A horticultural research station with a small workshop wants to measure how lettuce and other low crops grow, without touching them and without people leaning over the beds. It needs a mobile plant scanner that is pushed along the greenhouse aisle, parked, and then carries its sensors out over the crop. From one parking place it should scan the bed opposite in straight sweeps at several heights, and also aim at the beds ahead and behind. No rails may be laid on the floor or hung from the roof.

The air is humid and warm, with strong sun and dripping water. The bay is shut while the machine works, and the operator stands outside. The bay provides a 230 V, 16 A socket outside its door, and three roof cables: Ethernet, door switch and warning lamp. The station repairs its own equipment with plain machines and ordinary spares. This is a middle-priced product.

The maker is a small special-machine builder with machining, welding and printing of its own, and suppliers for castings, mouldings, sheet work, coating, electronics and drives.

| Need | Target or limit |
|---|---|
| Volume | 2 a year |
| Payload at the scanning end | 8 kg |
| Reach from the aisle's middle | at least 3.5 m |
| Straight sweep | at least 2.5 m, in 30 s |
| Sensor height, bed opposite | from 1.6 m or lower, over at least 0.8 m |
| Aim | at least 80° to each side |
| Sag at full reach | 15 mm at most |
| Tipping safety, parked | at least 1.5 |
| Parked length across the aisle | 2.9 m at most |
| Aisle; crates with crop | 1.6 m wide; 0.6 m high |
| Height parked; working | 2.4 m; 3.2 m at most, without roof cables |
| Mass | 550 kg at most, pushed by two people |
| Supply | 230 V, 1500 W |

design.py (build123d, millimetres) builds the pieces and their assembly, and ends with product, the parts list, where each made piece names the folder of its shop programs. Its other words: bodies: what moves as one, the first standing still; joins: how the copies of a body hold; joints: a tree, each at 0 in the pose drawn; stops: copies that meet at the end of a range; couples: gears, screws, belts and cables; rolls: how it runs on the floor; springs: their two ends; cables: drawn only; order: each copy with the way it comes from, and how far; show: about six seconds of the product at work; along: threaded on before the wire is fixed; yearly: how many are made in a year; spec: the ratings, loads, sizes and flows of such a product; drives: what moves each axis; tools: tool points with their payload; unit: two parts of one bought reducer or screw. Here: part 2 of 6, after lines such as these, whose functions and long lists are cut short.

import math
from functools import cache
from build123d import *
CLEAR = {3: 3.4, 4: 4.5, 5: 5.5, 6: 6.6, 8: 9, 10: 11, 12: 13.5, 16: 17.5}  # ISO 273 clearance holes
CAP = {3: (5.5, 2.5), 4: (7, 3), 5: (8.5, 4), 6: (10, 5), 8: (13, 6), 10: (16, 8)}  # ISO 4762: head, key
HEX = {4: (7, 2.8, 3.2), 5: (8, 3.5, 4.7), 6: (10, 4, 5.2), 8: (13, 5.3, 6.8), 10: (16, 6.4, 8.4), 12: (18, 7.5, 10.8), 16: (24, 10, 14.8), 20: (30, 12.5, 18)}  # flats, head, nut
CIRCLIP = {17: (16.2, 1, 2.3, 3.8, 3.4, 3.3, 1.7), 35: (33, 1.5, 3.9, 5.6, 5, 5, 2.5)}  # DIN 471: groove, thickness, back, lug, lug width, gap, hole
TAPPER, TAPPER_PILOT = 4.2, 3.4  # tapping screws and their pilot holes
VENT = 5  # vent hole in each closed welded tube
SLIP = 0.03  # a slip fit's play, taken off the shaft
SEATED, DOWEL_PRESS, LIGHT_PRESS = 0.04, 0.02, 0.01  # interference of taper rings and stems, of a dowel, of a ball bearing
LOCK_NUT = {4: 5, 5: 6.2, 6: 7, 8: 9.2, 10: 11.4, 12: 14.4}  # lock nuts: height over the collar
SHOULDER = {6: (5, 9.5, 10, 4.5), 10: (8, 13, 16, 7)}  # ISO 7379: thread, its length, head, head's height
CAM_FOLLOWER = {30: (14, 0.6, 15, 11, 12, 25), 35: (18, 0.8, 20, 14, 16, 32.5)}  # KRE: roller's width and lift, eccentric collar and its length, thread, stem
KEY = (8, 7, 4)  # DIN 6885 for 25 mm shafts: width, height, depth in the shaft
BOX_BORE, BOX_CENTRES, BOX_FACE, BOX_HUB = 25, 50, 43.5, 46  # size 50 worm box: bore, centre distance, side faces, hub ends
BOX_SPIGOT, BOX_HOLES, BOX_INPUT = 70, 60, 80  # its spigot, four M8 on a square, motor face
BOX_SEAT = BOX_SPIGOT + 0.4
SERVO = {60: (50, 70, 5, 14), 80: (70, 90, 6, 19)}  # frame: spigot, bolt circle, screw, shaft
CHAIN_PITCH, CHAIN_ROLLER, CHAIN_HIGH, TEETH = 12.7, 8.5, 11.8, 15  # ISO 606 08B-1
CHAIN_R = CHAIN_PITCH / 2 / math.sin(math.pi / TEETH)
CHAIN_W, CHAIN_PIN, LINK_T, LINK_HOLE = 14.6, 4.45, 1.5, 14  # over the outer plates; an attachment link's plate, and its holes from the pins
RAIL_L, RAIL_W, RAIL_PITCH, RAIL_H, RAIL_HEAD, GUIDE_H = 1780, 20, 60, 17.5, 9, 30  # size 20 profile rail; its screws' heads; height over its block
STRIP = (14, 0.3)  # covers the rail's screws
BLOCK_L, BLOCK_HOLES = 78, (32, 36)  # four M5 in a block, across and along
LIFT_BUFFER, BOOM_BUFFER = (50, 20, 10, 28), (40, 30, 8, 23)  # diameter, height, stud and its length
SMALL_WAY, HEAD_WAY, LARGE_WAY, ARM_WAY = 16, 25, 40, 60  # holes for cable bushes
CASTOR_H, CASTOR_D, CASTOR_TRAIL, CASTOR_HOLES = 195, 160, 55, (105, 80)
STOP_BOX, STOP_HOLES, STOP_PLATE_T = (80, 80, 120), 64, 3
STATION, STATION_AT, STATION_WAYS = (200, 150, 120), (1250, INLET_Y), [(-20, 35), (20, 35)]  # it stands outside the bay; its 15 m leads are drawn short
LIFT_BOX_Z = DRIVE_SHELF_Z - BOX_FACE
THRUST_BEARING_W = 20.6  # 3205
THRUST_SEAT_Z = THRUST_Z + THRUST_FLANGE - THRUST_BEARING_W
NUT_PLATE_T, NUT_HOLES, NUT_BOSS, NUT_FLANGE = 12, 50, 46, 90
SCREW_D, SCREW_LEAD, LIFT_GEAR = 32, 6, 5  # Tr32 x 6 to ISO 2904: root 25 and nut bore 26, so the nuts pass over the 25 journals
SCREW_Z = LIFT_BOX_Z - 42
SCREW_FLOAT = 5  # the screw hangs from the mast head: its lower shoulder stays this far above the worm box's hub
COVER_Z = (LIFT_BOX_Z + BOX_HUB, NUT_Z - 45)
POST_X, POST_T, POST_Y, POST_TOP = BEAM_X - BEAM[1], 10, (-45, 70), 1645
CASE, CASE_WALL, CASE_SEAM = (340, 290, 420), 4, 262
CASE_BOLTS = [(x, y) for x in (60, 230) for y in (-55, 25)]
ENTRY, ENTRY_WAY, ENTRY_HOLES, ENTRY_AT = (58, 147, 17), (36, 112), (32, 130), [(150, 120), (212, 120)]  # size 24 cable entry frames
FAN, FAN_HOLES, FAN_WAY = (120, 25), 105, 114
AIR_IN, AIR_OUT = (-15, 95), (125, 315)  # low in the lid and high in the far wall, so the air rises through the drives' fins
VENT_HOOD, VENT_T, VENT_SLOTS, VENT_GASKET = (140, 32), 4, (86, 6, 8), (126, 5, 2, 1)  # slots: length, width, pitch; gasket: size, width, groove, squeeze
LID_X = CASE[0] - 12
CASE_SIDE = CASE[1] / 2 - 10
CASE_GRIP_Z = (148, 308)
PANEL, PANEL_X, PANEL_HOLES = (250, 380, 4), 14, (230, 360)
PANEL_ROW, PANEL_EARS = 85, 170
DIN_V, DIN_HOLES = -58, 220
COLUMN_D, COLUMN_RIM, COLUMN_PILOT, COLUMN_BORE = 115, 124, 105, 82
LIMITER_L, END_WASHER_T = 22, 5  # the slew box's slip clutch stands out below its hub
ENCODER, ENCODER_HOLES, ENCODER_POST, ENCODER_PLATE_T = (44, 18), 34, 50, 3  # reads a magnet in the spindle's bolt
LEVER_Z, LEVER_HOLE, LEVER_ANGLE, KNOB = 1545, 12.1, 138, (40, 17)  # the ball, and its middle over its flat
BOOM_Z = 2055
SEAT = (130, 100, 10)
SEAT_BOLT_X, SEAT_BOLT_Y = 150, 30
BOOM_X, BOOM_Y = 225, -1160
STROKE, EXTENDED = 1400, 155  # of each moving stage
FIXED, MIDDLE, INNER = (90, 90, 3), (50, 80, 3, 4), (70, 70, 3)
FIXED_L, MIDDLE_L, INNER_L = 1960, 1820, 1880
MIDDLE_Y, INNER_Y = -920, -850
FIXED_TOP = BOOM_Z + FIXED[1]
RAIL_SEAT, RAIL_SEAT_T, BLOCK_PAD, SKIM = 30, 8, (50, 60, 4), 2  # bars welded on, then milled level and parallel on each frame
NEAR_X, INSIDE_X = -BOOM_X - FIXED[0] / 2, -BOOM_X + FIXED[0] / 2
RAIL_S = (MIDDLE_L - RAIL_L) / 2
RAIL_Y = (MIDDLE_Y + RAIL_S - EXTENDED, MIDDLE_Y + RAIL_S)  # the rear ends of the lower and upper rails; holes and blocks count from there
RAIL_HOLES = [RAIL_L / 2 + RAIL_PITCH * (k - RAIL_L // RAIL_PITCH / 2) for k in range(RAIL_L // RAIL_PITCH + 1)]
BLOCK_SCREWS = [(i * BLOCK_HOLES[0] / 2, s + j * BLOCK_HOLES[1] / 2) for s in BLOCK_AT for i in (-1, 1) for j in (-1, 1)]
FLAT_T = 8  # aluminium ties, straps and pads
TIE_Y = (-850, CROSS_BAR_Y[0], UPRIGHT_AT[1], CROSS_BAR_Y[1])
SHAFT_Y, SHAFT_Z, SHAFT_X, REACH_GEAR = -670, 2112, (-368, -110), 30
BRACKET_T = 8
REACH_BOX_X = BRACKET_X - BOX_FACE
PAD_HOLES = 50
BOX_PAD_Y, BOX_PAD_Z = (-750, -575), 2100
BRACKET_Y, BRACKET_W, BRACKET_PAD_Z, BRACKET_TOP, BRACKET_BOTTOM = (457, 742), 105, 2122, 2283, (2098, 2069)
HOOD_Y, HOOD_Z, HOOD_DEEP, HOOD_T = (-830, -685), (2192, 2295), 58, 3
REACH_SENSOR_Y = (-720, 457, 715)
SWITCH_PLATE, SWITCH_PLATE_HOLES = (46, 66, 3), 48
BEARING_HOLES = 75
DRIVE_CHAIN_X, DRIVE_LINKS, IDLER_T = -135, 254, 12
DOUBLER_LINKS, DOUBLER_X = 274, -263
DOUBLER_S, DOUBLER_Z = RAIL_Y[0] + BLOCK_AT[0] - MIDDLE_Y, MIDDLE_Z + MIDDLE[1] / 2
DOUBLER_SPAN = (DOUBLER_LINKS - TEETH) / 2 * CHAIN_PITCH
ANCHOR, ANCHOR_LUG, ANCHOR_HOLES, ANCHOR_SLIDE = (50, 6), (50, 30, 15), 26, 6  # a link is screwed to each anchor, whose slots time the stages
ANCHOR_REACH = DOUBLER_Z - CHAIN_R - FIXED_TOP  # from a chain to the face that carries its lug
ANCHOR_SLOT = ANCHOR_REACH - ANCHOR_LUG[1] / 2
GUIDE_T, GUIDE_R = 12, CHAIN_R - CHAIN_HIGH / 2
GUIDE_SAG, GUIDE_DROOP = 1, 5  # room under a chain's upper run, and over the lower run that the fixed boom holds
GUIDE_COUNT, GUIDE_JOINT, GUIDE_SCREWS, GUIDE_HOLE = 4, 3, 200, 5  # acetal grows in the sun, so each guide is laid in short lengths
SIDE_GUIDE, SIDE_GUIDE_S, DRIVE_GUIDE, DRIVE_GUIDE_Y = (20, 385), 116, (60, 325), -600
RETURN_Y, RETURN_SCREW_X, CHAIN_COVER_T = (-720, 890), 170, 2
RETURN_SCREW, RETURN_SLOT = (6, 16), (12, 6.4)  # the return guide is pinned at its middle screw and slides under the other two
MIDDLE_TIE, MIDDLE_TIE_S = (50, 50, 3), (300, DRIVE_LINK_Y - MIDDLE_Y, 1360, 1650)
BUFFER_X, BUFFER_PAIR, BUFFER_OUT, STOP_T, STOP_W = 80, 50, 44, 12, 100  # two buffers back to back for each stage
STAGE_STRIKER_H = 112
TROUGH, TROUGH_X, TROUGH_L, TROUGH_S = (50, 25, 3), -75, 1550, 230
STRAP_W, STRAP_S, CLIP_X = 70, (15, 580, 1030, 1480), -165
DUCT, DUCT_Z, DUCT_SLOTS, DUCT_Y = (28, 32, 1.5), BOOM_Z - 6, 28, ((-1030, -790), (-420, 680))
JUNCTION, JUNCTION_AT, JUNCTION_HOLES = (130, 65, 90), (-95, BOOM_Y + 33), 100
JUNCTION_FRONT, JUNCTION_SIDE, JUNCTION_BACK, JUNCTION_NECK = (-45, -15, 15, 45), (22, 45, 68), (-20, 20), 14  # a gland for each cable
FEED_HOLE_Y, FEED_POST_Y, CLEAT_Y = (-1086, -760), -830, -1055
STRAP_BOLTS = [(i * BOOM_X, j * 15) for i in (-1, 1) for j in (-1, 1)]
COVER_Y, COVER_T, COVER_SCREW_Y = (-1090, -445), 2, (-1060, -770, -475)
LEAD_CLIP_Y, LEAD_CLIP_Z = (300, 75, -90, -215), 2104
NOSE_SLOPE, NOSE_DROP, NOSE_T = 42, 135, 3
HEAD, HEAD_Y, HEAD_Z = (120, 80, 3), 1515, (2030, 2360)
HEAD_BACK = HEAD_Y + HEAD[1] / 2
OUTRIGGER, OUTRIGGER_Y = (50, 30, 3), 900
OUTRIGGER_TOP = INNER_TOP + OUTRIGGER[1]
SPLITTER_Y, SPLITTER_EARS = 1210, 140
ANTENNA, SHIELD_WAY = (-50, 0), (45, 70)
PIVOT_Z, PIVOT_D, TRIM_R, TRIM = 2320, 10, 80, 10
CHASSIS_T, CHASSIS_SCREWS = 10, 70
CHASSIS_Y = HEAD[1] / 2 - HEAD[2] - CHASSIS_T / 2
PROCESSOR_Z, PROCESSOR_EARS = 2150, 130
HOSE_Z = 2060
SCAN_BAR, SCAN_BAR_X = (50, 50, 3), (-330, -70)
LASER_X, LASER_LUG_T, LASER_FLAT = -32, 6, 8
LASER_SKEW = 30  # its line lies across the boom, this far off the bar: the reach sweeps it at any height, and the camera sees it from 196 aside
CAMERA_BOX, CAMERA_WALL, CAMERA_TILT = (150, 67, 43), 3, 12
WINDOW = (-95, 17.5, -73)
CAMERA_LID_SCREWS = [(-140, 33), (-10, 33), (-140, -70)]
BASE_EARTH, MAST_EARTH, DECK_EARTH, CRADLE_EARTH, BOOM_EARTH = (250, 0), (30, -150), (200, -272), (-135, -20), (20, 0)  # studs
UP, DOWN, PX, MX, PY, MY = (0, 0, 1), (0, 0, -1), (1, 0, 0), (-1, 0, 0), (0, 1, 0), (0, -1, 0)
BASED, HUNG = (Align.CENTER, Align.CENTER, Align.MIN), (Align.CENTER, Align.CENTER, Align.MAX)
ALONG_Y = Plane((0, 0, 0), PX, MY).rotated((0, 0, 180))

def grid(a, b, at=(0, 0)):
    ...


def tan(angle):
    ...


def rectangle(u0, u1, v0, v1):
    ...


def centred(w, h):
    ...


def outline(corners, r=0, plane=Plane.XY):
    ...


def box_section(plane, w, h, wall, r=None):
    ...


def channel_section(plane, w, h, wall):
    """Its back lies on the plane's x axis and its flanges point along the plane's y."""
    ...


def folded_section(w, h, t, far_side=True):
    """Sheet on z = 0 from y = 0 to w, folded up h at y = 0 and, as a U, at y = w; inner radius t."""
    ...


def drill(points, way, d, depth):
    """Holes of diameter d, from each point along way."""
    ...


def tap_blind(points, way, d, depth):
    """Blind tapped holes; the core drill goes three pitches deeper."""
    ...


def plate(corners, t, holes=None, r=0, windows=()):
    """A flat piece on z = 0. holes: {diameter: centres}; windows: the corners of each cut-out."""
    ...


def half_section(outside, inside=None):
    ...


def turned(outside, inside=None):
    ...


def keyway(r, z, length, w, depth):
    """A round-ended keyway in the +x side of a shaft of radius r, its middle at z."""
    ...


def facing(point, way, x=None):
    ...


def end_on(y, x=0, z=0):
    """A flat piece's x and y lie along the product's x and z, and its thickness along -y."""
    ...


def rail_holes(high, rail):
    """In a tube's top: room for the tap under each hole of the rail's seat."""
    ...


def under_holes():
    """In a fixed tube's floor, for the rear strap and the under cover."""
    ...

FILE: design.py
def guide_layout(start, length):
    """Where the lengths of a chain guide begin, and where their screws stand."""
    starts = [start + k * (length + GUIDE_JOINT) for k in range(GUIDE_COUNT)]
    return starts, [s + length / 2 + j * GUIDE_SCREWS / 2 for s in starts for j in (-1, 1)]


def block_holes(high, rail):
    """In a tube's floor for the blocks' screws, with a hole for the key above each."""
    drill([(x, rail + s, 0) for x, s in BLOCK_SCREWS], DOWN, CLEAR[5], high)
    drill([(x, rail + s, 0) for x, s in BLOCK_SCREWS], UP, 10, high)


BOX_PAD_SCREWS = [(y, BOX_PAD_Z + s * PAD_HOLES / 2) for y in BOX_PAD_Y for s in (-1, 1)]
BRACKET_SCREWS = [(y + s * PAD_HOLES / 2, BRACKET_PAD_Z) for y in BRACKET_Y for s in (-1, 1)]
BEARING_SCREWS = [(SHAFT_Y + s * BEARING_HOLES / 2, SHAFT_Z) for s in (-1, 1)]
DUCT_SCREW_Z = DUCT_Z + DUCT[1] / 2
DUCT_SCREWS = [[y0 + 36, y1 - 36] + [y0 + 36 + 18 * DUCT_SLOTS] * (y1 - y0 > 600) for y0, y1 in DUCT_Y]
DRIVE_GUIDES, DRIVE_GUIDE_SCREWS = guide_layout(DRIVE_GUIDE_Y, DRIVE_GUIDE[1])
SIDE_GUIDES, SIDE_GUIDE_SCREWS = guide_layout(SIDE_GUIDE_S, SIDE_GUIDE[1])
DRIVE_GUIDE_Z = SHAFT_Z + GUIDE_R - GUIDE_SAG - GUIDE_T / 2
SIDE_GUIDE_Z = [DOUBLER_Z + s * (GUIDE_R - room - GUIDE_T / 2) for s, room in ((-1, GUIDE_DROOP), (1, GUIDE_SAG))]


def make_near_fixed_tube():
    def wall(points):
        return [(0, y - BOOM_Y, z - BOOM_Z - FIXED[1] / 2) for y, z in points]

    with BuildPart() as tube:
        extrude(box_section(ALONG_Y, *FIXED), FIXED_L)
        rail_holes(FIXED[1], RAIL_Y[0] - BOOM_Y)
        under_holes()
        for way, screws, pilots in ((MX, BOX_PAD_SCREWS + BRACKET_SCREWS, [(y, DUCT_SCREW_Z) for ys in DUCT_SCREWS for y in ys] + [(y, LEAD_CLIP_Z) for y in LEAD_CLIP_Y]),
                                    (PX, BEARING_SCREWS, [(y, DRIVE_GUIDE_Z) for y in DRIVE_GUIDE_SCREWS])):
            drill(wall([(SHAFT_Y, SHAFT_Z)]), way, 28, FIXED[0])
            drill(wall(screws), way, CLEAR[8], FIXED[0])
            drill(wall(pilots), way, TAPPER_PILOT, FIXED[0])
    return tube.part


def make_far_fixed_tube():
    with BuildPart() as tube:
        extrude(box_section(ALONG_Y, *FIXED), FIXED_L)
        rail_holes(FIXED[1], RAIL_Y[0] - BOOM_Y)
        under_holes()
        for y, way in zip(FEED_HOLE_Y, (MX, PX)):  # the overhead cables cross the tube
            drill([(0, y - BOOM_Y, 0)], way, LARGE_WAY, FIXED[0])
    return tube.part


def rail_seat_outline():
    """The notches let the middle stage's block screws pass."""
    with BuildSketch(mode=Mode.PRIVATE) as sketch:
        Rectangle(RAIL_SEAT, RAIL_L, align=(Align.CENTER, Align.MIN))
        with Locations([(x, s - EXTENDED) for x, s in BLOCK_SCREWS]):
            Circle(5, mode=Mode.SUBTRACT)
    return sketch.sketch


def make_rail_seat():
    """The milled step leaves a shoulder, against which the rail is screwed down."""
    with BuildPart() as seat:
        extrude(rail_seat_outline(), RAIL_SEAT_T + SKIM)
        extrude(outline(rectangle(-RAIL_W / 2, RAIL_SEAT, 0, RAIL_L), plane=Plane.XY.offset(RAIL_SEAT_T)), SKIM, dir=UP, mode=Mode.SUBTRACT)
        drill([(0, s, 0) for s in RAIL_HOLES], UP, 5, RAIL_SEAT_T)
    return seat.part


def make_block_pad():
    return plate(centred(*BLOCK_PAD[:2]), BLOCK_PAD[2], {CLEAR[5]: grid(*BLOCK_HOLES)})


def make_buffer_lug():
    holes = {BOOM_BUFFER[2]: [(s * BUFFER_PAIR / 2, BUFFER_OUT) for s in (-1, 1)]}
    return plate(rectangle(-STOP_W / 2, STOP_W / 2, 0, BUFFER_OUT + 22), STOP_T, holes, r=3)


def make_stage_striker():
    return plate(rectangle(-STOP_W / 2, STOP_W / 2, 0, STAGE_STRIKER_H), STOP_T, r=3)


def make_under_cover():
    drains = [(x, y) for x in (-120, 120) for y in COVER_SCREW_Y[::2]]
    holes = {4.5: [(s * BOOM_X, y) for s in (-1, 1) for y in COVER_SCREW_Y], 10: drains}
    return plate(rectangle(NEAR_X + 6, -NEAR_X - 6, *COVER_Y), COVER_T, holes, r=10)


def make_boom_tie():
    return plate(centred(-2 * INSIDE_X, SEAT[1]), FLAT_T, {CLEAR[10]: grid(2 * SEAT_BOLT_X, 2 * SEAT_BOLT_Y), 5: [(-RETURN_SCREW_X, 0)], 4: [BOOM_EARTH]})


def make_rear_strap():
    holes = {CLEAR[5]: [(JUNCTION_AT[0] + s * JUNCTION_HOLES / 2, 0) for s in (-1, 1)], CLEAR[8]: STRAP_BOLTS}
    return plate(centred(-2 * NEAR_X - 20, 60), FLAT_T, holes, r=4)


def make_feed_post():
    return plate(rectangle(-22, 22, 0, 300), FLAT_T, {8: grid(24, 40, (0, 255))}, r=6)  # the overhead cables are tied to it


def make_cable_cleat():
    return plate(centred(36, 50), FLAT_T, {8: [(0, -12), (0, 12)]}, r=4)


def make_side_pad():
    return plate(centred(PAD_HOLES + 26, 32), FLAT_T, {8: [(s * PAD_HOLES / 2, 0) for s in (-1, 1)]}, r=3)


def make_bearing_pad():
    return plate(centred(BEARING_HOLES + 35, 52), FLAT_T, {30: [(0, 0)], 8: [(s * BEARING_HOLES / 2, 0) for s in (-1, 1)]}, r=3)


def make_idler_plate():
    with BuildPart() as lug:
        extrude(outline(rectangle(-125, 35, -32, 26), 6), IDLER_T, dir=UP)
        with BuildSketch():
            SlotCenterToCenter(14, 12.5)  # tensions the drive chain
        extrude(amount=IDLER_T, mode=Mode.SUBTRACT)
    return lug.part


def make_chain_anchor():
    """The chain lies on y = 0."""
    w, t = ANCHOR
    with BuildPart() as anchor:
        extrude(outline(rectangle(-w / 2, w / 2, CHAIN_HIGH / 2 + 2, ANCHOR_REACH - 4), 3), t, dir=UP)
        with BuildSketch():
            with Locations([(s * ANCHOR_HOLES / 2, ANCHOR_SLOT) for s in (-1, 1)]):
                SlotCenterToCenter(ANCHOR_SLIDE, CLEAR[6])
        extrude(amount=t, mode=Mode.SUBTRACT)
        drill([(s * CHAIN_PITCH / 2, LINK_HOLE, 0) for s in (-1, 1)], UP, 4, t)
    return anchor.part


def make_anchor_lug():
    w, h, t = ANCHOR_LUG
    return plate(centred(w, h), t, {6: [(s * ANCHOR_HOLES / 2, 0) for s in (-1, 1)]})


def make_trough():
    with BuildPart() as trough:
        extrude(channel_section(Plane.XZ, *TROUGH), TROUGH_L, dir=PY)
    return trough.part


def make_chain_end():
    """Holds an end of the energy chain."""
    return plate(rectangle(-28, 28, 0, 92), 6, {30: [(0, 26)]})


def make_gearbox_bracket():
    (y0, y1), (z0, z1) = HOOD_Y, HOOD_Z
    corners = [(-770, BOOM_Z - 10), (-555, BOOM_Z - 10), (-555, FIXED_TOP), (-620, FIXED_TOP + 28), (y1 + 4, z0 - 8), (y1 + 4, z1), (y0 - 4, z1), (y0 - 4, z0 - 4), (-770, z0 - 18)]
    holes = {BOX_SEAT: [(SHAFT_Y, SHAFT_Z)], CLEAR[8]: BOX_PAD_SCREWS + grid(BOX_HOLES, BOX_HOLES, (SHAFT_Y, SHAFT_Z)), 12: [(REACH_SENSOR_Y[0], DOUBLER_Z)]}
    return plate(corners, BRACKET_T, holes, r=3)


def make_switch_hood():
    with BuildPart() as hood:
        extrude(folded_section(HOOD_Y[1] - HOOD_Y[0], HOOD_DEEP, HOOD_T), HOOD_Z[1] - HOOD_Z[0])
    return hood.part


def side_bracket(k, more):
    y, half = BRACKET_Y[k], BRACKET_W / 2
    ties = grid(70, 80, (y, DOUBLER_Z))  # for the switch lead's ties
    holes = {CLEAR[8]: BRACKET_SCREWS[2 * k:2 * k + 2], 12: [(REACH_SENSOR_Y[k + 1], DOUBLER_Z)], 11: ties, **more}
    return plate(rectangle(y - half, y + half, BRACKET_BOTTOM[k], BRACKET_TOP), BRACKET_T, holes, r=5)


def make_home_bracket():
    return side_bracket(0, {})


def make_limit_bracket():
    return side_bracket(1, {4: [(REACH_SENSOR_Y[2], DOUBLER_Z + s * SWITCH_PLATE_HOLES / 2) for s in (-1, 1)]})


def make_switch_plate():
    return plate(centred(*SWITCH_PLATE[:2]), SWITCH_PLATE[2], {12.5: [(0, 0)], CLEAR[4]: [(0, s * SWITCH_PLATE_HOLES / 2) for s in (-1, 1)]}, r=3)


DUCT_SLOT, DUCT_SLOT_Z, DUCT_HOLES = (18, 9), 18, (4.5, 11)  # the outer hole lets the driver through


def duct_layout(k):
    """A duct's length, and its screws and slots from its rear end."""
    y0, y1 = DUCT_Y[k]
    screws = [y - y0 for y in DUCT_SCREWS[k]]
    return y1 - y0, screws, [x for x in range(screws[0], y1 - y0 - 20, DUCT_SLOTS) if min(abs(x - s) for s in screws) > 16]


def duct(k):
    """A slotted cable duct along x; the wall at y = 0 is screwed to the boom."""
    (length, screws, slots), (w, h, t) = duct_layout(k), DUCT
    with BuildPart() as piece:
        extrude(folded_section(w, h, t), length)
        with BuildSketch(Plane((0, w, DUCT_SLOT_Z), PX, MY)):
            with Locations([(x, 0) for x in slots]):
                SlotOverall(*DUCT_SLOT, rotation=90)
        extrude(amount=t, mode=Mode.SUBTRACT)
        drill([(x, 0, h / 2) for x in screws], PY, DUCT_HOLES[0], t)
        drill([(x, w, h / 2) for x in screws], MY, DUCT_HOLES[1], t)
    return piece.part


def make_rear_duct():
    return duct(0)


def make_front_duct():
    return duct(1)


DRIVE_SHAFT = [(BOX_BORE - SLIP, SHAFT_X[1] - SHAFT_X[0])]
DRIVE_SHAFT_KEYS = [(BOX_BORE / 2, REACH_BOX_X - SHAFT_X[0], 50, KEY[0], KEY[2]), (BOX_BORE / 2, DRIVE_CHAIN_X + 10 - SHAFT_X[0], 20, KEY[0], KEY[2])]


def make_drive_shaft():
    with BuildPart() as shaft:
        revolve(half_section(DRIVE_SHAFT), Axis.Z)
        for key in DRIVE_SHAFT_KEYS:
            keyway(*key)
    return shaft.part


IDLER_SEAT = [(17, 12), (16.2, 1.1), (17, 2.5)]  # 6203 bearing and DIN 471 groove
DRIVE_PIN = [(12, IDLER_T + 20), (24, DRIVE_CHAIN_X - 6 - INSIDE_X - IDLER_T), *IDLER_SEAT]  # M12
DOUBLER_PIN = [(12, MIDDLE[0] + 20), (24, -DOUBLER_X - 6 - BOOM_X - MIDDLE[0] / 2), *IDLER_SEAT]
PIN_THREAD, PIN_SLEEVE = 22, (20, 3.5)  # the sleeve keeps the nut from crushing the tube


def make_drive_idler_pin():
    return turned(DRIVE_PIN)


def make_doubler_pin():
    return turned(DOUBLER_PIN)


def make_pin_sleeve():
    with BuildPart() as sleeve:
        Cylinder(PIN_SLEEVE[0] / 2, MIDDLE[0] - 2 * MIDDLE[2], align=BASED)
        drill([(0, 0, 0)], UP, PIN_SLEEVE[0] - 2 * PIN_SLEEVE[1], MIDDLE[0])
    return sleeve.part


def chain_guide(w, length):
    with BuildPart() as guide:
        with BuildSketch(ALONG_Y):
            Rectangle(w, GUIDE_T)
        extrude(amount=length)
        drill([(-w / 2, length / 2 + s * GUIDE_SCREWS / 2, 0) for s in (-1, 1)], PX, GUIDE_HOLE, w)
    return guide.part


def make_drive_guide():
    return chain_guide(*DRIVE_GUIDE)


def make_return_guide():
    """Carries the drive chain's lower run and shuts it in from below."""
    x, y0 = INSIDE_X + DRIVE_GUIDE[0] / 2, RETURN_Y[0]
    with BuildPart() as guide:
        with BuildSketch(ALONG_Y):
            Rectangle(DRIVE_GUIDE[0], GUIDE_T)
        extrude(amount=RETURN_Y[1] - y0)
        drill([(-RETURN_SCREW_X - x, TIE_Y[2] - y0, GUIDE_T / 2)], DOWN, RETURN_SLOT[1], GUIDE_T)
        with BuildSketch():
            with Locations([(-RETURN_SCREW_X - x, y - y0) for y in TIE_Y[1::2]]):
                SlotOverall(*RETURN_SLOT, rotation=90)
        extrude(amount=GUIDE_T, both=True, mode=Mode.SUBTRACT)
        drill([(-SEAT_BOLT_X - x, y + s * SEAT_BOLT_Y - y0, GUIDE_T / 2) for y in TIE_Y[1:] for s in (-1, 1)], DOWN, 25, GUIDE_T)  # room for a socket
    return guide.part


def make_chain_cover():
    """Guards the drive chain and its sprockets on the inboard side."""
    holes = {50: [(SHAFT_Y, SHAFT_Z)], 4.5: [(y, DRIVE_GUIDE_Z) for y in DRIVE_GUIDE_SCREWS]}
    return plate(rectangle(*RETURN_Y, BOOM_Z + FLAT_T + 1, SHAFT_Z + 40), CHAIN_COVER_T, holes, r=8)


def make_side_guide():
    return chain_guide(*SIDE_GUIDE)


def make_far_middle_tube():
    with BuildPart() as tube:
        extrude(box_section(ALONG_Y, *MIDDLE), MIDDLE_L)
        rail_holes(MIDDLE[1], RAIL_S)
        block_holes(MIDDLE[1], RAIL_Y[0] - MIDDLE_Y)
    return tube.part


TENSION_SLOT = (10, 12.5)  # travel and width of the doubling chain's front idler


def make_near_middle_tube():
    with BuildPart() as tube:
        add(make_far_middle_tube())
        drill([(-MIDDLE[0], DOUBLER_S, 0)], PX, 12.1, 2 * MIDDLE[0])
        with BuildSketch(Plane.YZ):
            with Locations((DOUBLER_S + DOUBLER_SPAN, 0)):
                SlotCenterToCenter(*TENSION_SLOT)
        extrude(amount=MIDDLE[0], both=True, mode=Mode.SUBTRACT)
        drill([(0, s, z - DOUBLER_Z) for s in SIDE_GUIDE_SCREWS for z in SIDE_GUIDE_Z], MX, TAPPER_PILOT, MIDDLE[0])
    return tube.part


def make_middle_tie():
    with BuildPart() as tie:
        extrude(box_section(Plane.YZ, *MIDDLE_TIE), BOOM_X - MIDDLE[0] / 2, both=True)
        drill([(0, 0, 0)], DOWN, VENT, MIDDLE_TIE[1])
    return tie.part


def make_switch_flag():
    return plate(rectangle(0, 26, -30, 30), FLAT_T)


def make_inner_tube():
    with BuildPart() as tube:
        extrude(box_section(ALONG_Y, *INNER), INNER_L)
        block_holes(INNER[1], RAIL_Y[1] - INNER_Y)
    return tube.part


def make_top_strap():
    return plate(centred(2 * BOOM_X + INNER[0] + 16, STRAP_W), FLAT_T, {6: [(CLIP_X, 0)]}, r=4)


def make_connector_plate():
    return plate(rectangle(-50, 50, -88, 0), 6, {20: [(0, -45)]}, r=3)


def make_nose_cheek():
    run = NOSE_DROP / tan(NOSE_SLOPE)
    heel = INNER[1] - 10
    corners = [(-20, -8), (8, -8), (run - 8, -NOSE_DROP + 14), (run - 22, -NOSE_DROP), (-22, -NOSE_DROP), (-130, -heel), (-75, -8)]
    return plate(corners, NOSE_T)


def make_nose_plate():
    return plate(rectangle(-INNER[0] / 2, INNER[0] / 2, 12, 185), NOSE_T)


def make_outrigger():
    with BuildPart() as tube:
        extrude(box_section(ALONG_Y, *OUTRIGGER), HEAD_BACK - OUTRIGGER_Y)
        drill([(0, SPLITTER_Y - OUTRIGGER_Y + s * SPLITTER_EARS / 2, 0) for s in (-1, 1)], UP, TAPPER_PILOT, OUTRIGGER[1])
    return tube.part


def make_drip_shield():
    return plate(rectangle(-75, 65, -90, 105), 3, {CLEAR[6]: [ANTENNA], SMALL_WAY: [SHIELD_WAY]}, r=10)


def make_head_plate():
    with BuildPart() as hanger:
        extrude(outline([(-42, -TRIM_R - 24), (42, -TRIM_R - 24), (32, OUTRIGGER_TOP - PIVOT_Z), (-32, OUTRIGGER_TOP - PIVOT_Z)], 4), FLAT_T, dir=UP)
        with BuildSketch():
            with BuildLine(mode=Mode.PRIVATE) as arc:
                CenterArc((0, 0), TRIM_R, -90 - TRIM, 2 * TRIM)
            SlotArc(arc.wire(), 8.4)
        extrude(amount=FLAT_T, mode=Mode.SUBTRACT)
        drill([(0, 0, 0)], UP, PIVOT_D, FLAT_T)
    return hanger.part


# ================================================================ head
def make_head_sleeve():
    with BuildPart() as sleeve:
        extrude(box_section(Plane.XY, *HEAD), HEAD_Z[1] - HEAD_Z[0])
        for z, d in ((PIVOT_Z, PIVOT_D + 0.5), (PIVOT_Z - TRIM_R, CLEAR[8])):
            drill([(0, 0, z - HEAD_Z[0])], PY, d, HEAD[1])
        drill([(0, 0, HOSE_Z - HEAD_Z[0])], PX, 25, HEAD[0])
    return sleeve.part


def make_head_chassis():
    high = HEAD_Z[1] - HEAD_Z[0]
    with BuildPart() as chassis:
        extrude(outline(rectangle(-48, 48, 0, high)), CHASSIS_T, dir=UP)
        drill([(0, z - HEAD_Z[0], 0) for z in (PIVOT_Z, PIVOT_Z - TRIM_R)], UP, 8, CHASSIS_T)
        drill([(0, PROCESSOR_Z - HEAD_Z[0] + s * PROCESSOR_EARS / 2, 0) for s in (-1, 1)], UP, 4, CHASSIS_T)
        for y, way in ((0, PY), (high, MY)):
            tap_blind([(s * CHASSIS_SCREWS / 2, y, CHASSIS_T / 2) for s in (-1, 1)], way, 4, 14)
    return chassis.part


def make_head_floor():
    return plate(centred(*HEAD[:2]), FLAT_T, {CLEAR[4]: [(s * CHASSIS_SCREWS / 2, CHASSIS_Y) for s in (-1, 1)], HEAD_WAY: [(0, 0)]}, r=6)


def make_head_lid():
    return plate(centred(*HEAD[:2]), 3, {CLEAR[4]: [(s * CHASSIS_SCREWS / 2, CHASSIS_Y) for s in (-1, 1)]}, r=6)


CAMERA_SCREW_X = (10, 26)


def make_scan_bar():
    with BuildPart() as bar:
        extrude(box_section(Plane.YZ, *SCAN_BAR), SCAN_BAR_X[1] - SCAN_BAR_X[0])
        drill([(-BOOM_X - SCAN_BAR_X[0], 0, 0)], UP, HEAD_WAY + 1, SCAN_BAR[1])
        drill([(x, 0, 0) for x in CAMERA_SCREW_X], DOWN, 4.5, SCAN_BAR[1])
    return bar.part


def laser_neck(play=0):
    """The flat sets the line's direction."""
    with BuildSketch(mode=Mode.PRIVATE) as sketch:
        Circle(9 + play)
        Rectangle(30, 2 * (LASER_FLAT + play), rotation=LASER_SKEW, mode=Mode.INTERSECT)
    return sketch.sketch


def make_laser_lug():
    with BuildPart() as lug:
        extrude(outline(rectangle(-70, 22, -18, 18), 5), LASER_LUG_T, dir=UP)
        extrude(laser_neck(0.25), LASER_LUG_T, mode=Mode.SUBTRACT)
    return lug.part


def camera_outline(inset=0):
    length, _, top = CAMERA_BOX
    x, _, z = WINDOW
    floor = [(u, z + tan(CAMERA_TILT) * (u - x) + inset / math.cos(math.radians(CAMERA_TILT))) for u in (inset - length, -45)]
    return [(-inset, top - inset), (inset - length, top - inset), *floor, (-inset, -26 + inset / 2)]


CAMERA_AXIS = Plane(WINDOW, (math.cos(math.radians(CAMERA_TILT)), 0, math.sin(math.radians(CAMERA_TILT))), (-tan(CAMERA_TILT), 0, 1))
CAMERA_SCREWS = [CAMERA_AXIS.from_local_coords((0, 0, z)) for z in (52, 76)]
CAMERA_BACK = WINDOW[1] + 14.5


def make_camera_box():
    near = CAMERA_BACK - CAMERA_BOX[1]
    inside = SCAN_BAR[0] - 2 * SCAN_BAR[2] - 0.6
    with BuildPart() as box:
        extrude(outline(camera_outline(), 8, Plane.XZ.offset(-near)), CAMERA_BOX[1], dir=PY)
        extrude(outline(camera_outline(CAMERA_WALL), 5, Plane.XZ.offset(-near - CAMERA_WALL)), CAMERA_BOX[1], dir=PY, mode=Mode.SUBTRACT)
        with Locations([facing((x, near + 1, z), PY) for x, z in CAMERA_LID_SCREWS]):
            Cylinder(7.5, CAMERA_BOX[1] - 1, align=BASED)
        with BuildSketch(Plane.YZ.offset(-1)):  # spigot into the scan bar
            RectangleRounded(inside, inside, 4)
        extrude(amount=37)
        drill([(-CAMERA_WALL - 2, 0, 6)], PX, 24, 45)  # passes a network plug
        drill([(x, 0, -SCAN_BAR[1] / 2) for x in CAMERA_SCREW_X], UP, TAPPER_PILOT, 16)
        drill([(x, CAMERA_BACK, z) for x, z in CAMERA_LID_SCREWS], MY, TAPPER_PILOT, 14)
        drill([CAMERA_AXIS.from_local_coords((0, 0, -1))], CAMERA_AXIS.z_dir, 22, CAMERA_WALL + 2)
    return box.part


def make_camera_lid():
    return plate(camera_outline(), 3, {4.5: CAMERA_LID_SCREWS, CLEAR[3]: [(p.X, p.Z) for p in CAMERA_SCREWS]}, r=8)


# ================================================================ bought: fasteners
def hexagon(flats, z, high):
    with BuildSketch(Plane.XY.offset(z), mode=Mode.PRIVATE) as sketch:
        RegularPolygon(flats / 2, 6, major_radius=False)
    return extrude(sketch.sketch, high, mode=Mode.PRIVATE)


@cache
def make_cap_screw(d, length):
    head, key = CAP[d]
    with BuildPart() as screw:
        Cylinder(head / 2, d, align=BASED)
        Cylinder(d / 2, length, align=HUNG)
        add(hexagon(key, 0.45 * d, d), mode=Mode.SUBTRACT)
    return screw.part


@cache
def make_button_screw(d, length):
    with BuildPart() as screw:
        revolve(outline([(0, -length), (d / 2, -length), (d / 2, 0), (0.875 * d, 0), (0.8 * d, 0.22 * d), (0.4 * d, 0.55 * d), (0, 0.55 * d)], plane=Plane.XZ), Axis.Z)
        add(hexagon(0.625 * d, 0.2 * d, d), mode=Mode.SUBTRACT)
    return screw.part


@cache
def make_tapping_screw(length):
    r = TAPPER / 2
    with BuildPart() as screw:
        revolve(outline([(0, -length), (0.4, -length), (r, 3.4 - length), (r, 0), (4, 0), (4, 2), (2.6, 3.4), (0, 3.4)], plane=Plane.XZ), Axis.Z)
        with Locations((0, 0, 3.4)):
            Box(4, 0.9, 3, mode=Mode.SUBTRACT)
            Box(0.9, 4, 3, mode=Mode.SUBTRACT)
    return screw.part


def make_set_screw(d, length):
    with BuildPart() as screw:
        Cylinder(d / 2, length, align=HUNG)
        add(hexagon(d / 2, -0.4 * length, d), mode=Mode.SUBTRACT)
    return screw.part


@cache
def make_bolt(d, length):
    with BuildPart() as bolt:
        add(hexagon(HEX[d][0], 0, HEX[d][1]))
        Cylinder(d / 2, length, align=HUNG)
    return bolt.part


@cache
def make_nut(d, high=None, flats=None):
    with BuildPart() as nut:
        add(hexagon(flats or HEX[d][0], 0, high or HEX[d][2]))
        drill([(0, 0, 0)], UP, d, 2 * d)
    return nut.part


@cache
def make_lock_nut(d):
    with BuildPart() as nut:
        add(make_nut(d))
        Cylinder(0.47 * HEX[d][0], LOCK_NUT[d], align=BASED)
        drill([(0, 0, 0)], UP, d, 2 * d)
    return nut.part


@cache
def make_ring(bore, outside, high):
    with BuildPart() as ring:
        Cylinder(outside / 2, high, align=BASED)
        drill([(0, 0, 0)], UP, bore, high)
    return ring.part


@cache
def make_circlip(d):
    groove, t, back, lug, wide, gap, hole = CIRCLIP[d]
    inner, across = groove / 2, (gap + wide) / 2
    with BuildPart() as ring:
        with BuildSketch() as flat:
            with Locations((0, 0.2 * back)):
                Circle(inner + 0.8 * back)  # off centre: the ring thins toward its lugs
            with Locations((-across, -0.6 * inner), (across, -0.6 * inner)):
                Rectangle(wide, inner + lug, align=(Align.CENTER, Align.MAX))
            Circle(inner + lug, mode=Mode.INTERSECT)
            Circle(inner, mode=Mode.SUBTRACT)
            Rectangle(gap, inner + 2 * lug, align=(Align.CENTER, Align.MAX), mode=Mode.SUBTRACT)
            fillet(flat.vertices(), 0.15 * back)
            down = math.sqrt((inner + lug - hole) ** 2 - across**2)
            with Locations((-across, -down), (across, -down)):
                Circle(hole / 2, mode=Mode.SUBTRACT)
        extrude(amount=t)
    return ring.part


@cache
def make_key(w, h, length):
    """Stands on x = 0 and runs along z."""
    with BuildPart() as key:
        with BuildSketch(Plane((0, 0, 0), UP, PX)):
            SlotOverall(length, w)
        extrude(amount=h)
    return key.part


@cache
def make_pin(d, length):
    return turned([(d, length)])


def make_slotted_nut(d, outside, high, slot):
    with BuildPart() as nut:
        revolve(half_section([(outside, high)], [(d, high)]), Axis.Z)
        with PolarLocations(outside / 2, 4):
            Box(slot - 1, slot, 2 * high, mode=Mode.SUBTRACT)
    return nut.part


def make_standoff(d, flats, high, stud):
    with BuildPart() as standoff:
        add(hexagon(flats, 0, high))
        Cylinder(d / 2, stud, align=HUNG)
        drill([(0, 0, high)], DOWN, d, 2 * d)
    return standoff.part


def make_p_clip(bore, reach, hole):
    r = bore / 2 + 2
    with BuildPart() as clip:
        with BuildSketch(Plane.XZ):
            with Locations((-reach, r)):
                Circle(r)
            with Locations((-reach, 0)):
                Rectangle(reach + hole + 1.6, 1.6, align=(Align.MIN, Align.MIN))
            with Locations((-reach, r)):
                Circle(bore / 2, mode=Mode.SUBTRACT)
        extrude(amount=6, both=True)
        drill([(0, 0, 0)], UP, hole, 2)
    return clip.part


def make_cable_tie():
    """Closed round a bundle that runs along z; its tail is left on."""
    with BuildPart() as tie:
        with BuildSketch():
            Circle(11)
            with Locations((12.5, 0)):
                Rectangle(6, 8)
                Rectangle(45, 1.3, align=(Align.MIN, Align.CENTER))
            Circle(9.6, mode=Mode.SUBTRACT)
        extrude(amount=2.4, both=True)
    return tie.part


def make_ring_lug():
    with BuildPart() as lug:
        add(plate(rectangle(-4, 4, -4, 8), 0.8, {4.3: [(0, 0)]}, r=3))
        with Locations(facing((0, 6, 2.2), PY)):
            Cylinder(2.2, 10, align=BASED)
    return lug.part


def make_tube_plug(w, h, wall, hole=0):
    with BuildPart() as plug:
        extrude(outline(centred(w, h), 2 * wall), 5, dir=UP)
        extrude(box_section(Plane.XY, w - 2 * wall + 2 * SEATED, h - 2 * wall + 2 * SEATED, 2, wall + SEATED), -14)
        if hole:
            drill([(0, 0, 0)], UP, hole, 5)
    return plug.part


@cache
def make_cable_bush(hole, length):
    with BuildPart() as bush:
        Cylinder(hole / 2 + 2, 1.5, align=BASED)
        Cylinder(hole / 2 + SEATED, length, align=HUNG)
        Cylinder(hole / 2 - 1.5, 4 * length, mode=Mode.SUBTRACT)
    return bush.part


@cache
def make_shoulder_screw(d, length):
    thread, stem, head, high = SHOULDER[d]
    with BuildPart() as screw:
        Cylinder(head / 2, high, align=BASED)
        Cylinder((d - SLIP) / 2, length, align=HUNG)
        Cylinder(thread / 2, length + stem, align=HUNG)
        add(hexagon(d / 2, 0.4 * high, high), mode=Mode.SUBTRACT)
    return screw.part


# ================================================================ bought: base
CASTOR_AXLE = CASTOR_D / 2 - CASTOR_H


def castor_top():
    return plate(centred(140, 110), 4, {CLEAR[10]: grid(*CASTOR_HOLES)}, r=10).moved(Pos(0, 0, -4))

def castor_fork(top, trail):
    with BuildPart() as fork:
        side = outline([(40, top), (-40, top), (-trail - 20, CASTOR_AXLE), (-trail, CASTOR_AXLE - 18), (20 - trail, CASTOR_AXLE)], plane=Plane.XZ)
        extrude(side, 29, both=True)
        with Locations((0, 0, top - 4)):
            Box(300, 50, 300, align=HUNG, mode=Mode.SUBTRACT)
        with Locations(end_on(0, -trail, CASTOR_AXLE)):
            Cylinder(6, 61)
    return fork.part


def make_fixed_castor():
    with BuildPart() as castor:
        add([castor_top(), castor_fork(-4, 0)])
    return castor.part


def make_swivel_plate():
    with BuildPart() as top:
        add(castor_top())
        Cylinder(40, 11, align=HUNG)
    return top.part


def make_swivel_fork():
    with BuildPart() as fork:
        add(castor_fork(-18, CASTOR_TRAIL))
        with Locations((0, 0, -11.1)):
            Cylinder(43, 7, align=HUNG)
        extrude(outline([(-38, -19), (-120, -26), (-160, -42), (-160, -45), (-120, -29), (-38, -22)], plane=Plane.XZ), 22, both=True)  # brake pedal
    return fork.part


@cache
def make_castor_wheel():
    with BuildPart() as wheel:
        Cylinder(CASTOR_D / 2, 40)
        fillet(wheel.edges().filter_by(GeomType.CIRCLE), 6)
        with Locations((0, 0, 20), (0, 0, -20)):
            Cylinder(58, 20, mode=Mode.SUBTRACT)
        Cylinder(16, 49.6)
        Cylinder(6.1, 60, mode=Mode.SUBTRACT)
    return wheel.part


def make_levelling_foot():
    with BuildPart() as foot:
        revolve(outline([(0, 0), (40, 0), (40, 7), (15, 22), (15, 30), (10, 30), (10, 230), (0, 230)], plane=Plane.XZ), Axis.Z)
        add(hexagon(27, 24, 12))
    return foot.part


def make_stop_box():
    w, d, h = STOP_BOX
    with BuildPart() as box:
        extrude(outline(centred(w, d), 8), h, dir=UP)
        fillet(box.edges().group_by(Axis.Z)[-1], 5)
        with Locations((0, 0, h / 2 + 6)):
            Box(w - 10, d - 10, h - 26, mode=Mode.SUBTRACT)
        drill([(s * STOP_HOLES / 2, 0, 0) for s in (-1, 1)], UP, 5, 15)
    return box.part


def make_stop_button():
    with BuildPart() as button:
        revolve(half_section([(29, 18), (40, 14)]), Axis.Z)
        fillet(button.edges().group_by(Axis.Z)[-1], 0.8)
    return button.part


def make_station():
    length, w, h = STATION
    with BuildPart() as box:
        extrude(outline(centred(length, w), 10), h, dir=UP)
        fillet(box.edges().group_by(Axis.Z)[-1], 5)
        extrude(outline(centred(length + 4, w + 4), 12, Plane.XY.offset(h - 35)), 6, dir=UP)  # lid seam
        extrude(outline(rectangle(10, 85, -60, -5), 5, Plane.XY.offset(h)), 12, dir=UP)  # flap over the breaker
        with Locations((0, 0, h / 2)):
            Box(length - 10, w - 10, h - 10, mode=Mode.SUBTRACT)
        with Locations([facing((-length / 2, *p), MX) for p in STATION_WAYS] + [facing((length / 2, *STATION_WAYS[0]), PX)]):  # glands
            Cylinder(12, JUNCTION_NECK, align=BASED)
    return box.part


def make_isolator_knob():
    with BuildPart() as knob:
        Cylinder(24, 14, align=BASED)
        extrude(outline(centred(48, 12), 4), 32, dir=UP)
        drill([(14, -6, 24)], PY, 8, 12)  # for a padlock
    return knob.part


# ================================================================ bought: drives, bearings and guides
@cache
def make_worm_box(frame):
    """The output is z, the worm runs along y at x = 50, and the face with the spigot looks along +z."""
    spigot, circle, screw, _ = SERVO[frame]
    with BuildPart() as box:
        extrude(outline(rectangle(-60, 84, -60, 60), 9), BOX_FACE - 1.5, both=True)
        for z in (28, -BOX_FACE):  # pockets between the ribs
            extrude(outline(rectangle(-52, 76, -52, 52), 6, Plane.XY.offset(z)), BOX_FACE - 28, dir=UP, mode=Mode.SUBTRACT)
        for y in (50, -70):
            extrude(outline(rectangle(-48, 20, y, y + 20), 5), 30, both=True, mode=Mode.SUBTRACT)
        Cylinder(50, 2 * BOX_FACE)
        Cylinder(BOX_SPIGOT / 2, BOX_HUB, align=BASED)
        with Locations(facing((BOX_CENTRES, -60, 0), PY)):
            Cylinder(30, BOX_INPUT + 60, align=BASED)
        extrude(outline(centred(80, 80), 10, Plane((BOX_CENTRES, BOX_INPUT, 0), PX, MY)), 10, dir=MY)
        Cylinder(39, 26.2, mode=Mode.SUBTRACT)
        Cylinder(20.1, 2 * BOX_HUB, mode=Mode.SUBTRACT)
        drill([(BOX_CENTRES, BOX_INPUT, 0)], MY, 28.2, BOX_INPUT + 52)
        drill([(BOX_CENTRES, BOX_INPUT, 0)], MY, spigot, 4)
        drill([(x, BOX_INPUT, z) for x, z in motor_holes(frame, (BOX_CENTRES, 0))], MY, screw, 10)
        drill([(*p, BOX_FACE) for p in grid(BOX_HOLES, BOX_HOLES)], DOWN, 8, 14)
    return box.part


def motor_holes(frame, at=(0, 0)):
    side = SERVO[frame][1] / math.sqrt(2)
    return grid(side, side, at)


def make_bearing_cover():
    t = BOX_HUB - BOX_FACE
    with BuildPart() as cover:
        add(make_ring(42, 96, t))
        with PolarLocations(40, 6):  # its screws' heads
            Cylinder(5, 4, align=HUNG)
    return cover.part


def make_limiter():
    """The hollow shaft's end, with the disc springs and the ring nut that set the slip."""
    with BuildPart() as limiter:
        revolve(half_section([(56, 11), (44, 1), (60, 8), (40, LIMITER_L - 20)], [(BOX_BORE, LIMITER_L)]), Axis.Z)
        with PolarLocations(28, 4):
            Box(5, 6, 22, mode=Mode.SUBTRACT)
    return limiter.part


def make_slew_encoder():
    with BuildPart() as encoder:
        revolve(half_section([ENCODER]), Axis.Z)
        drill([(0, s * ENCODER_HOLES / 2, 0) for s in (-1, 1)], UP, 4, 8)
    return encoder.part


@cache
def make_worm_wheel():
    with BuildPart() as wheel:
        Cylinder(20, 2 * BOX_HUB)
        Cylinder(36.5, 26)
        Cylinder(BOX_BORE / 2, 2 * BOX_HUB, mode=Mode.SUBTRACT)
        extrude(outline(rectangle(0, 15.8, -KEY[0] / 2, KEY[0] / 2)), BOX_HUB, both=True, mode=Mode.SUBTRACT)
    return wheel.part


@cache
def make_worm(frame):
    """Along z from the motor's face; hollow for the motor's shaft and key."""
    shaft = SERVO[frame][3]
    with BuildPart() as worm:
        with Locations((0, 0, 3.2)):
            Cylinder(14, 44, align=BASED)
            Cylinder(13, BOX_INPUT + 48.6, align=BASED)
        drill([(0, 0, 0)], UP, shaft, 38)
        extrude(outline(rectangle(0, shaft / 2 + 2.5, -2.5, 2.5)), 38, dir=UP, mode=Mode.SUBTRACT)
    return worm.part


@cache
def make_servo(frame, length, planetary=0):
    """Flange on z = 0, body below; brake and encoder at the rear, a planetary stage in front if there is one."""
    spigot, _, screw, shaft = SERVO[frame]
    with BuildPart() as motor:
        extrude(outline(centred(frame, frame), 5), 8, dir=DOWN)
        if planetary:
            Cylinder(frame / 2 - 0.5, planetary, align=HUNG)
        with BuildSketch(Plane.XY.offset(-planetary)) as body:
            Rectangle(frame, frame)
            chamfer(body.vertices(), 0.33 * frame)
        extrude(amount=planetary - length + 24)
        Cylinder(0.44 * frame, length, align=HUNG)
        Cylinder(spigot / 2, 3, align=BASED)
        with Locations((frame / 2, 0, 45 - length), (frame / 2 - 4, 0, 13 - length)):  # power and encoder sockets
            Box(24, 18, 20)
        drill([(*p, 0) for p in motor_holes(frame)], DOWN, CLEAR[screw], 8)
        drill([(0, 0, 3)], DOWN, shaft + 0.2, length - 10)
        drill([(0, 0, -planetary - 15)], DOWN, frame / 2 + 1, 52)
    return motor.part


@cache
def make_servo_shaft(frame, length, planetary=0):
    shaft = SERVO[frame][3]
    with BuildPart() as rotor:
        with Locations((0, 0, 32)):
            Cylinder(shaft / 2, length + 18, align=HUNG)
        with Locations((0, 0, -planetary - 15.2)):
            Cylinder(frame / 4, 51.6, align=HUNG)
        extrude(outline(rectangle(0, shaft / 2 + 2, -2.5, 2.5), plane=Plane.XY.offset(8)), 22, dir=UP)
    return rotor.part


SCREW_STEPS = [(BOX_BORE - SLIP, COVER_Z[0] + SCREW_FLOAT - SCREW_Z), (SCREW_D, THRUST_SEAT_Z - COVER_Z[0] - SCREW_FLOAT), (25, THRUST_BEARING_W - 1), (20, 11)]


def make_lead_screw():
    with BuildPart() as screw:
        revolve(half_section(SCREW_STEPS), Axis.Z)
        keyway(BOX_BORE / 2, LIFT_BOX_Z - SCREW_Z, 50, KEY[0], KEY[2])
    return screw.part


def make_lift_nut():
    with BuildPart() as nut:
        Cylinder(NUT_FLANGE / 2, 15, align=HUNG)
        Cylinder(NUT_BOSS / 2, 32, align=BASED)
        Cylinder(SCREW_D / 2 + 0.1, 100, mode=Mode.SUBTRACT)
        drill([(*p, 0) for p in grid(NUT_HOLES, NUT_HOLES)], DOWN, 8, 15)
    return nut.part


def make_safety_nut():
    with BuildPart() as nut:
        Cylinder(31, 28, align=BASED)
        Cylinder(24.7, 8, align=HUNG)  # centres the spiral cover
        with Locations((-23, 0, 28), (23, 0, 28)):  # driving pins; the gap shows the main nut's wear
            Cylinder(4, 2, align=BASED)
        Cylinder(SCREW_D / 2 + 0.1, 100, mode=Mode.SUBTRACT)
    return nut.part


def make_cup(bore, outside, total, _, wide):
    with BuildPart() as cup:
        race = 0.28 * bore + 0.72 * outside
        revolve(outline([(race / 2 - 2, 0), (outside / 2, 0), (outside / 2, wide), (race / 2 + 2, wide)], plane=Plane.XZ), Axis.Z)
    return cup.part


def make_cone(bore, outside, total, long, wide):
    with BuildPart() as cone:
        race, z = 0.28 * bore + 0.72 * outside - 0.1, total - long
        revolve(outline([(bore / 2, z), (bore / 2 + 4, z), (race / 2 - 2 + 12 / wide, 3), (race / 2 + 2, wide), (bore / 2 + 9, total), (bore / 2, total)], plane=Plane.XZ), Axis.Z)
    return cone.part


def make_follower_stud(d):
    """Its shoulder on z = 0, collar and stem below. The collar's throw (0.5 on a KRE30, 1 on a KRE35) isn't drawn."""
    w, lift, collar, collar_l, thread, stem = CAM_FOLLOWER[d]
    with BuildPart() as stud:
        Cylinder(collar / 2, collar_l, align=HUNG)
        Cylinder(thread / 2, stem, align=HUNG)
        Cylinder(collar / 2, w + 2 * lift, align=BASED)
        with Locations((0, 0, 0), (0, 0, w + lift + 0.1)):
            Cylinder(collar / 2 + 4, lift - 0.1, align=BASED)
        add(hexagon(6, -stem, 6), mode=Mode.SUBTRACT)
    return stud.part


def make_follower_roller(d):
    w, _, collar = CAM_FOLLOWER[d][:3]
    return make_ring(collar + 0.1, d, w)


def rail_section(play=0):
    w, waist, h = RAIL_W / 2 + play, 7.3 + play, RAIL_H
    side = [(w, 0), (w, 8), (waist, 10), (waist, 12), (w, 14), (w, h + play)]
    return outline(side + [(-x, z) for x, z in side[::-1]], plane=Plane.XZ)


def make_rail():
    with BuildPart() as rail:
        extrude(rail_section(), RAIL_L, dir=PY)
        holes = [(0, s, RAIL_H) for s in RAIL_HOLES]
        drill(holes, DOWN, 6, RAIL_H)
        drill(holes, DOWN, 9.5, RAIL_H - RAIL_HEAD)
        with Locations((0, RAIL_L / 2, RAIL_H)):
            Box(STRIP[0] + 0.2, RAIL_L, STRIP[1], align=HUNG, mode=Mode.SUBTRACT)
    return rail.part


def make_rail_strip():
    return plate(rectangle(-STRIP[0] / 2, STRIP[0] / 2, 0, RAIL_L), STRIP[1])


def make_block():
    with BuildPart() as block:
        with Locations((0, 0, 4.6)):
            Box(44, 50.5, GUIDE_H - 4.6, align=BASED)
            Box(42.6, BLOCK_L, GUIDE_H - 6, align=BASED)  # end caps and seals
        extrude(rail_section(0.15), BLOCK_L, both=True, mode=Mode.SUBTRACT)
        drill([(*p, GUIDE_H) for p in grid(*BLOCK_HOLES)], DOWN, 5, 6)
    return block.part


def make_buffer_stud(d, _, stud, length):
    with BuildPart() as base:
        Cylinder(d / 2, 2, align=BASED)
        Cylinder(stud / 2, length, align=HUNG)
    return base.part


def make_buffer(d, high, *_):
    with BuildPart() as rubber:
        with Locations((0, 0, 2)):
            Cylinder(d / 2, high - 2, align=BASED)
    return rubber.part


def sprocket_teeth():
    """A gap points along +x."""
    gap = CHAIN_ROLLER / 2 + 0.05
    with BuildSketch(mode=Mode.PRIVATE) as teeth:
        Circle(33)
        with PolarLocations(CHAIN_R - 0.5, TEETH):
            Circle(gap, mode=Mode.SUBTRACT)
            Polygon((0, -gap), (0.8, -gap), (4, -6.2), (4, 6.2), (0.8, gap), (0, gap), align=None, mode=Mode.SUBTRACT)
    return teeth.sketch


def make_sprocket():
    with BuildPart() as sprocket:
        extrude(sprocket_teeth(), 3.6, both=True)
        Cylinder(22.5, 24.4, align=BASED)
        Cylinder(BOX_BORE / 2, 60, mode=Mode.SUBTRACT)
        extrude(outline(rectangle(0, 15.8, -KEY[0] / 2, KEY[0] / 2)), 30, both=True, mode=Mode.SUBTRACT)
        drill([(0, 0, 14)], PY, 6, 25)
    return sprocket.part


def make_idler():
    with BuildPart() as idler:
        extrude(sprocket_teeth(), 3.6, both=True)
        Cylinder(21, 11)
        Cylinder(13.05, 12, mode=Mode.SUBTRACT)
    return idler.part


def make_chain(span, links):
    """Round sprockets at the origin and at x = span; links: where attachment links close it. The side plates are plain bands and the wraps have no rollers."""
    count = int(span / CHAIN_PITCH)
    with BuildPart() as chain:
        with BuildSketch(Plane.XY.offset(3.9), Plane.XY.offset(-CHAIN_W / 2)):
            with Locations((span / 2, 0)):
                SlotCenterToCenter(span, 2 * CHAIN_R + CHAIN_HIGH)
                SlotCenterToCenter(span, 2 * CHAIN_R - CHAIN_HIGH, mode=Mode.SUBTRACT)
        extrude(amount=CHAIN_W / 2 - 3.9)
        with Locations([p for k in range(count) for p in ((k * CHAIN_PITCH, CHAIN_R), (span - k * CHAIN_PITCH, -CHAIN_R))]):
            Cylinder(CHAIN_ROLLER / 2, 7.8)
        drill([(x + s * CHAIN_PITCH / 2, y, -CHAIN_W / 2) for x, y in links for s in (-1, 1)], UP, CHAIN_PIN + 0.05, CHAIN_W)
    return chain.part


def make_attachment_link():
    """Its plate stands on z = 0 and its pins pass down through the chain; the spring clip on their ends isn't drawn."""
    pins = [(s * CHAIN_PITCH / 2, 0) for s in (-1, 1)]
    with BuildPart() as link:
        add(plate(rectangle(-11.6, 11.6, -CHAIN_HIGH / 2, LINK_HOLE + 7), LINK_T, {CLEAR[4]: [(x, LINK_HOLE) for x, _ in pins]}, r=4))
        with Locations(pins):
            Cylinder(CHAIN_PIN / 2, CHAIN_W + 2, align=HUNG)
    return link.part


def make_flange_bearing():
    with BuildPart() as housing:
        with BuildSketch():
            SlotOverall(BEARING_HOLES + 20, 22)
            Circle(30)
        extrude(amount=8)
        Cylinder(28, 16, align=BASED)
        drill([(0, 0, 0)], UP, 34.1, 16)
        drill([(s * BEARING_HOLES / 2, 0, 0) for s in (-1, 1)], UP, CLEAR[8], 8)
    return housing.part


def make_bearing_insert():
    with BuildPart() as insert:
        revolve(half_section([(34, 16), (38, 9)], [(BOX_BORE, 25)]), Axis.Z)
        drill([(0, 0, 20.5)], PY, 5, 20)
    return insert.part


def make_ball_knob():
    with BuildPart() as knob:
        with Locations((0, 0, KNOB[1])):
            Sphere(KNOB[0] / 2)
        split(bisect_by=Plane.XY)
        drill([(0, 0, 0)], UP, 10, 19)
    return knob.part


GREASE_PIPE_L = COLUMN_BORE / -2 - 6 - POST_X + POST_T


def make_grease_pipe():
    with BuildPart() as pipe:
        Cylinder(5, GREASE_PIPE_L, align=HUNG)
        add(hexagon(17, 1, 8))
        Cylinder(5, 9, align=BASED)
        Cylinder(3.2, 19, align=BASED)
        drill([(0, 0, 19)], DOWN, 2, GREASE_PIPE_L + 19)
    return pipe.part


# ================================================================ bought: case and electrics
def case_shell(x0, x1):
    _, _, high = CASE
    with BuildPart() as shell:
        extrude(outline(rectangle(-CASE_SIDE, CASE_SIDE, 0, high - 8), 14, Plane.YZ.offset(x0)), x1 - x0, dir=PX)
        for z0, z1 in ((0, 48), (54, 105), (330, 366), (372, high - 8)):  # bands across the -y side, near the ends
            extrude(outline(rectangle(-CASE[1] / 2, 0, z0, z1), 8, Plane.YZ.offset(max(x0, 18))), x1 - max(x0, 18), dir=PX)
    return shell.part


def make_case():
    """Its supplier mills the holes in case and lid to order."""
    with BuildPart() as case:
        add(case_shell(0, CASE_SEAM))
        with Locations([(x, 0, CASE[2] - 10) for x in (40, 110, 225)]):  # ribs
            Box(16, CASE[1] - 20, 10, align=BASED)
        with Locations([(30, s * (CASE_SIDE + 2), 10) for s in (-1, 1)]):  # corner posts
            Box(44, 16, CASE[2] - 28, align=BASED)
        room = outline(rectangle(CASE_WALL - CASE_SIDE, CASE_SIDE - CASE_WALL, CASE_WALL, CASE[2] - 8 - CASE_WALL), 10, Plane.YZ.offset(CASE_WALL))
        extrude(room, CASE_SEAM, dir=PX, mode=Mode.SUBTRACT)
        drill([(0, u, CASE[2] / 2 + v) for u, v in grid(*PANEL_HOLES)], PX, CLEAR[5], CASE_WALL)
        drill([(*p, 0) for p in CASE_BOLTS], UP, CLEAR[6], CASE_WALL)
        with Locations([(x, CASE_SIDE, z) for x, z in ENTRY_AT]):
            Box(ENTRY_WAY[0], 4 * CASE_WALL, ENTRY_WAY[1], mode=Mode.SUBTRACT)
        drill([(x, 0, z) for at in ENTRY_AT for x, z in grid(*ENTRY_HOLES, at)], PY, CLEAR[5], CASE[1])
        drill([(AIR_OUT[0], 0, AIR_OUT[1])], PY, FAN_WAY, CASE[1])
        drill([(x, 0, z) for x, z in grid(FAN_HOLES, FAN_HOLES, AIR_OUT)], PY, CLEAR[4], CASE[1])
    return case.part


def make_case_lid():
    with BuildPart() as lid:
        add(case_shell(CASE_SEAM, LID_X))
        with Locations([(LID_X, y, z) for y in (-115, 115) for z in (25, 130, 310, 395)]):  # stacking feet
            Box(24, 40, 14)
        with Locations([(CASE_SEAM - 5, y, z) for y in (-CASE[1] / 2 - 3, CASE_SIDE + 3) for z in (28, 384)]):  # latches
            Box(60, 6, 24)
        room = outline(rectangle(CASE_WALL - CASE_SIDE, CASE_SIDE - CASE_WALL, CASE_WALL, CASE[2] - 8 - CASE_WALL), 10, Plane.YZ.offset(CASE_SEAM))
        extrude(room, LID_X - CASE_SEAM - CASE_WALL, dir=PX, mode=Mode.SUBTRACT)
        drill([(LID_X, *AIR_IN)], MX, FAN_WAY, CASE_WALL)
        drill([(LID_X, *p) for p in grid(FAN_HOLES, FAN_HOLES, AIR_IN)], MX, CLEAR[4], CASE_WALL)
    return lid.part


def make_case_hinge():
    with BuildPart() as arm:
        with BuildSketch():
            SlotOverall(118, 32)
        extrude(amount=22)
        fillet(arm.edges().group_by(Axis.Z)[-1], 5)
    return arm.part


def make_case_grip():
    with BuildPart() as grip:
        extrude(outline(centred(34, 18), 7), CASE_GRIP_Z[1] - CASE_GRIP_Z[0] - 32, dir=UP)
    return grip.part


@cache
def make_panel_unit(w, deep, fins=False):
    """A book-shaped unit with an ear above and below and plug-in terminals in front."""
    with BuildPart() as unit:
        Box(w, PANEL_EARS - 20, deep, align=BASED)
        Box(20, PANEL_EARS + 14, 2, align=BASED)
        with Locations([(0, v, deep) for v in (-50, -10, 40)]):
            Box(14, 30, 12, align=BASED)
        if fins:
            with Locations([(w / 2, 0, z) for z in range(20, deep - 30, 12)]):
                Box(20, PANEL_EARS, 7, mode=Mode.SUBTRACT)
        drill([(0, s * PANEL_EARS / 2, 0) for s in (-1, 1)], UP, CLEAR[4], 2)
    return unit.part


def make_din_rail():
    side = [(13.5, 0), (13.5, 6.5), (17.5, 6.5), (17.5, 7.5), (12.5, 7.5), (12.5, 1)]  # EN 60715, 35 x 7.5
    with BuildPart() as rail:
        extrude(outline(side + [(-y, z) for y, z in side[::-1]], plane=Plane.YZ), DIN_HOLES / 2 + 10, both=True)
        drill([(s * DIN_HOLES / 2, 0, 0) for s in (-1, 1)], UP, CLEAR[4], 1)
    return rail.part


def make_din_module(w, deep):
    side = [(17.5, 7.5), (17.5, 5), (41, 5), (41, deep - 22), (22, deep - 22), (22, deep)]
    with BuildPart() as module:
        extrude(outline(side + [(-y, z) for y, z in side[::-1]], plane=Plane.YZ), w / 2, both=True)
    return module.part


def make_fan():
    size, deep = FAN
    with BuildPart() as fan:
        add(plate(centred(size, size), deep, {FAN_WAY: [(0, 0)], CLEAR[4]: grid(FAN_HOLES, FAN_HOLES)}, r=4))
        Cylinder(22, deep - 2, align=BASED)
        with PolarLocations(39, 7):
            Box(38, 5, 4, align=BASED)
    return fan.part


def make_hood_gasket():
    size, w, groove, squeeze = VENT_GASKET
    with BuildPart() as gasket:
        extrude(box_section(Plane.XY, size + w, size + w, w), groove + squeeze)
    return gasket.part


def make_filter_hood():
    """Open toward -y; the filter mat behind its slots isn't drawn."""
    (size, deep), (w, slot, pitch), (line, land, groove, _) = VENT_HOOD, VENT_SLOTS, VENT_GASKET
    with BuildPart() as hood:
        add(plate(centred(size, size), VENT_T, {CLEAR[4]: grid(FAN_HOLES, FAN_HOLES)}, r=10))
        extrude(outline(rectangle(-w / 2 - 3, w / 2 + 3, -size / 2, size / 2 - 10), 3), deep, dir=UP)
        with Locations((0, -13, VENT_T)):
            Box(w + 2, size, deep - VENT_T - 2, align=BASED, mode=Mode.SUBTRACT)
        with GridLocations(0, pitch, 1, 11):
            Box(w, slot, VENT_T, align=BASED, mode=Mode.SUBTRACT)
        extrude(box_section(Plane.XY, line + land + 2, line + land + 2, land + 2, 2 * land + 1), groove, mode=Mode.SUBTRACT)
    return hood.part
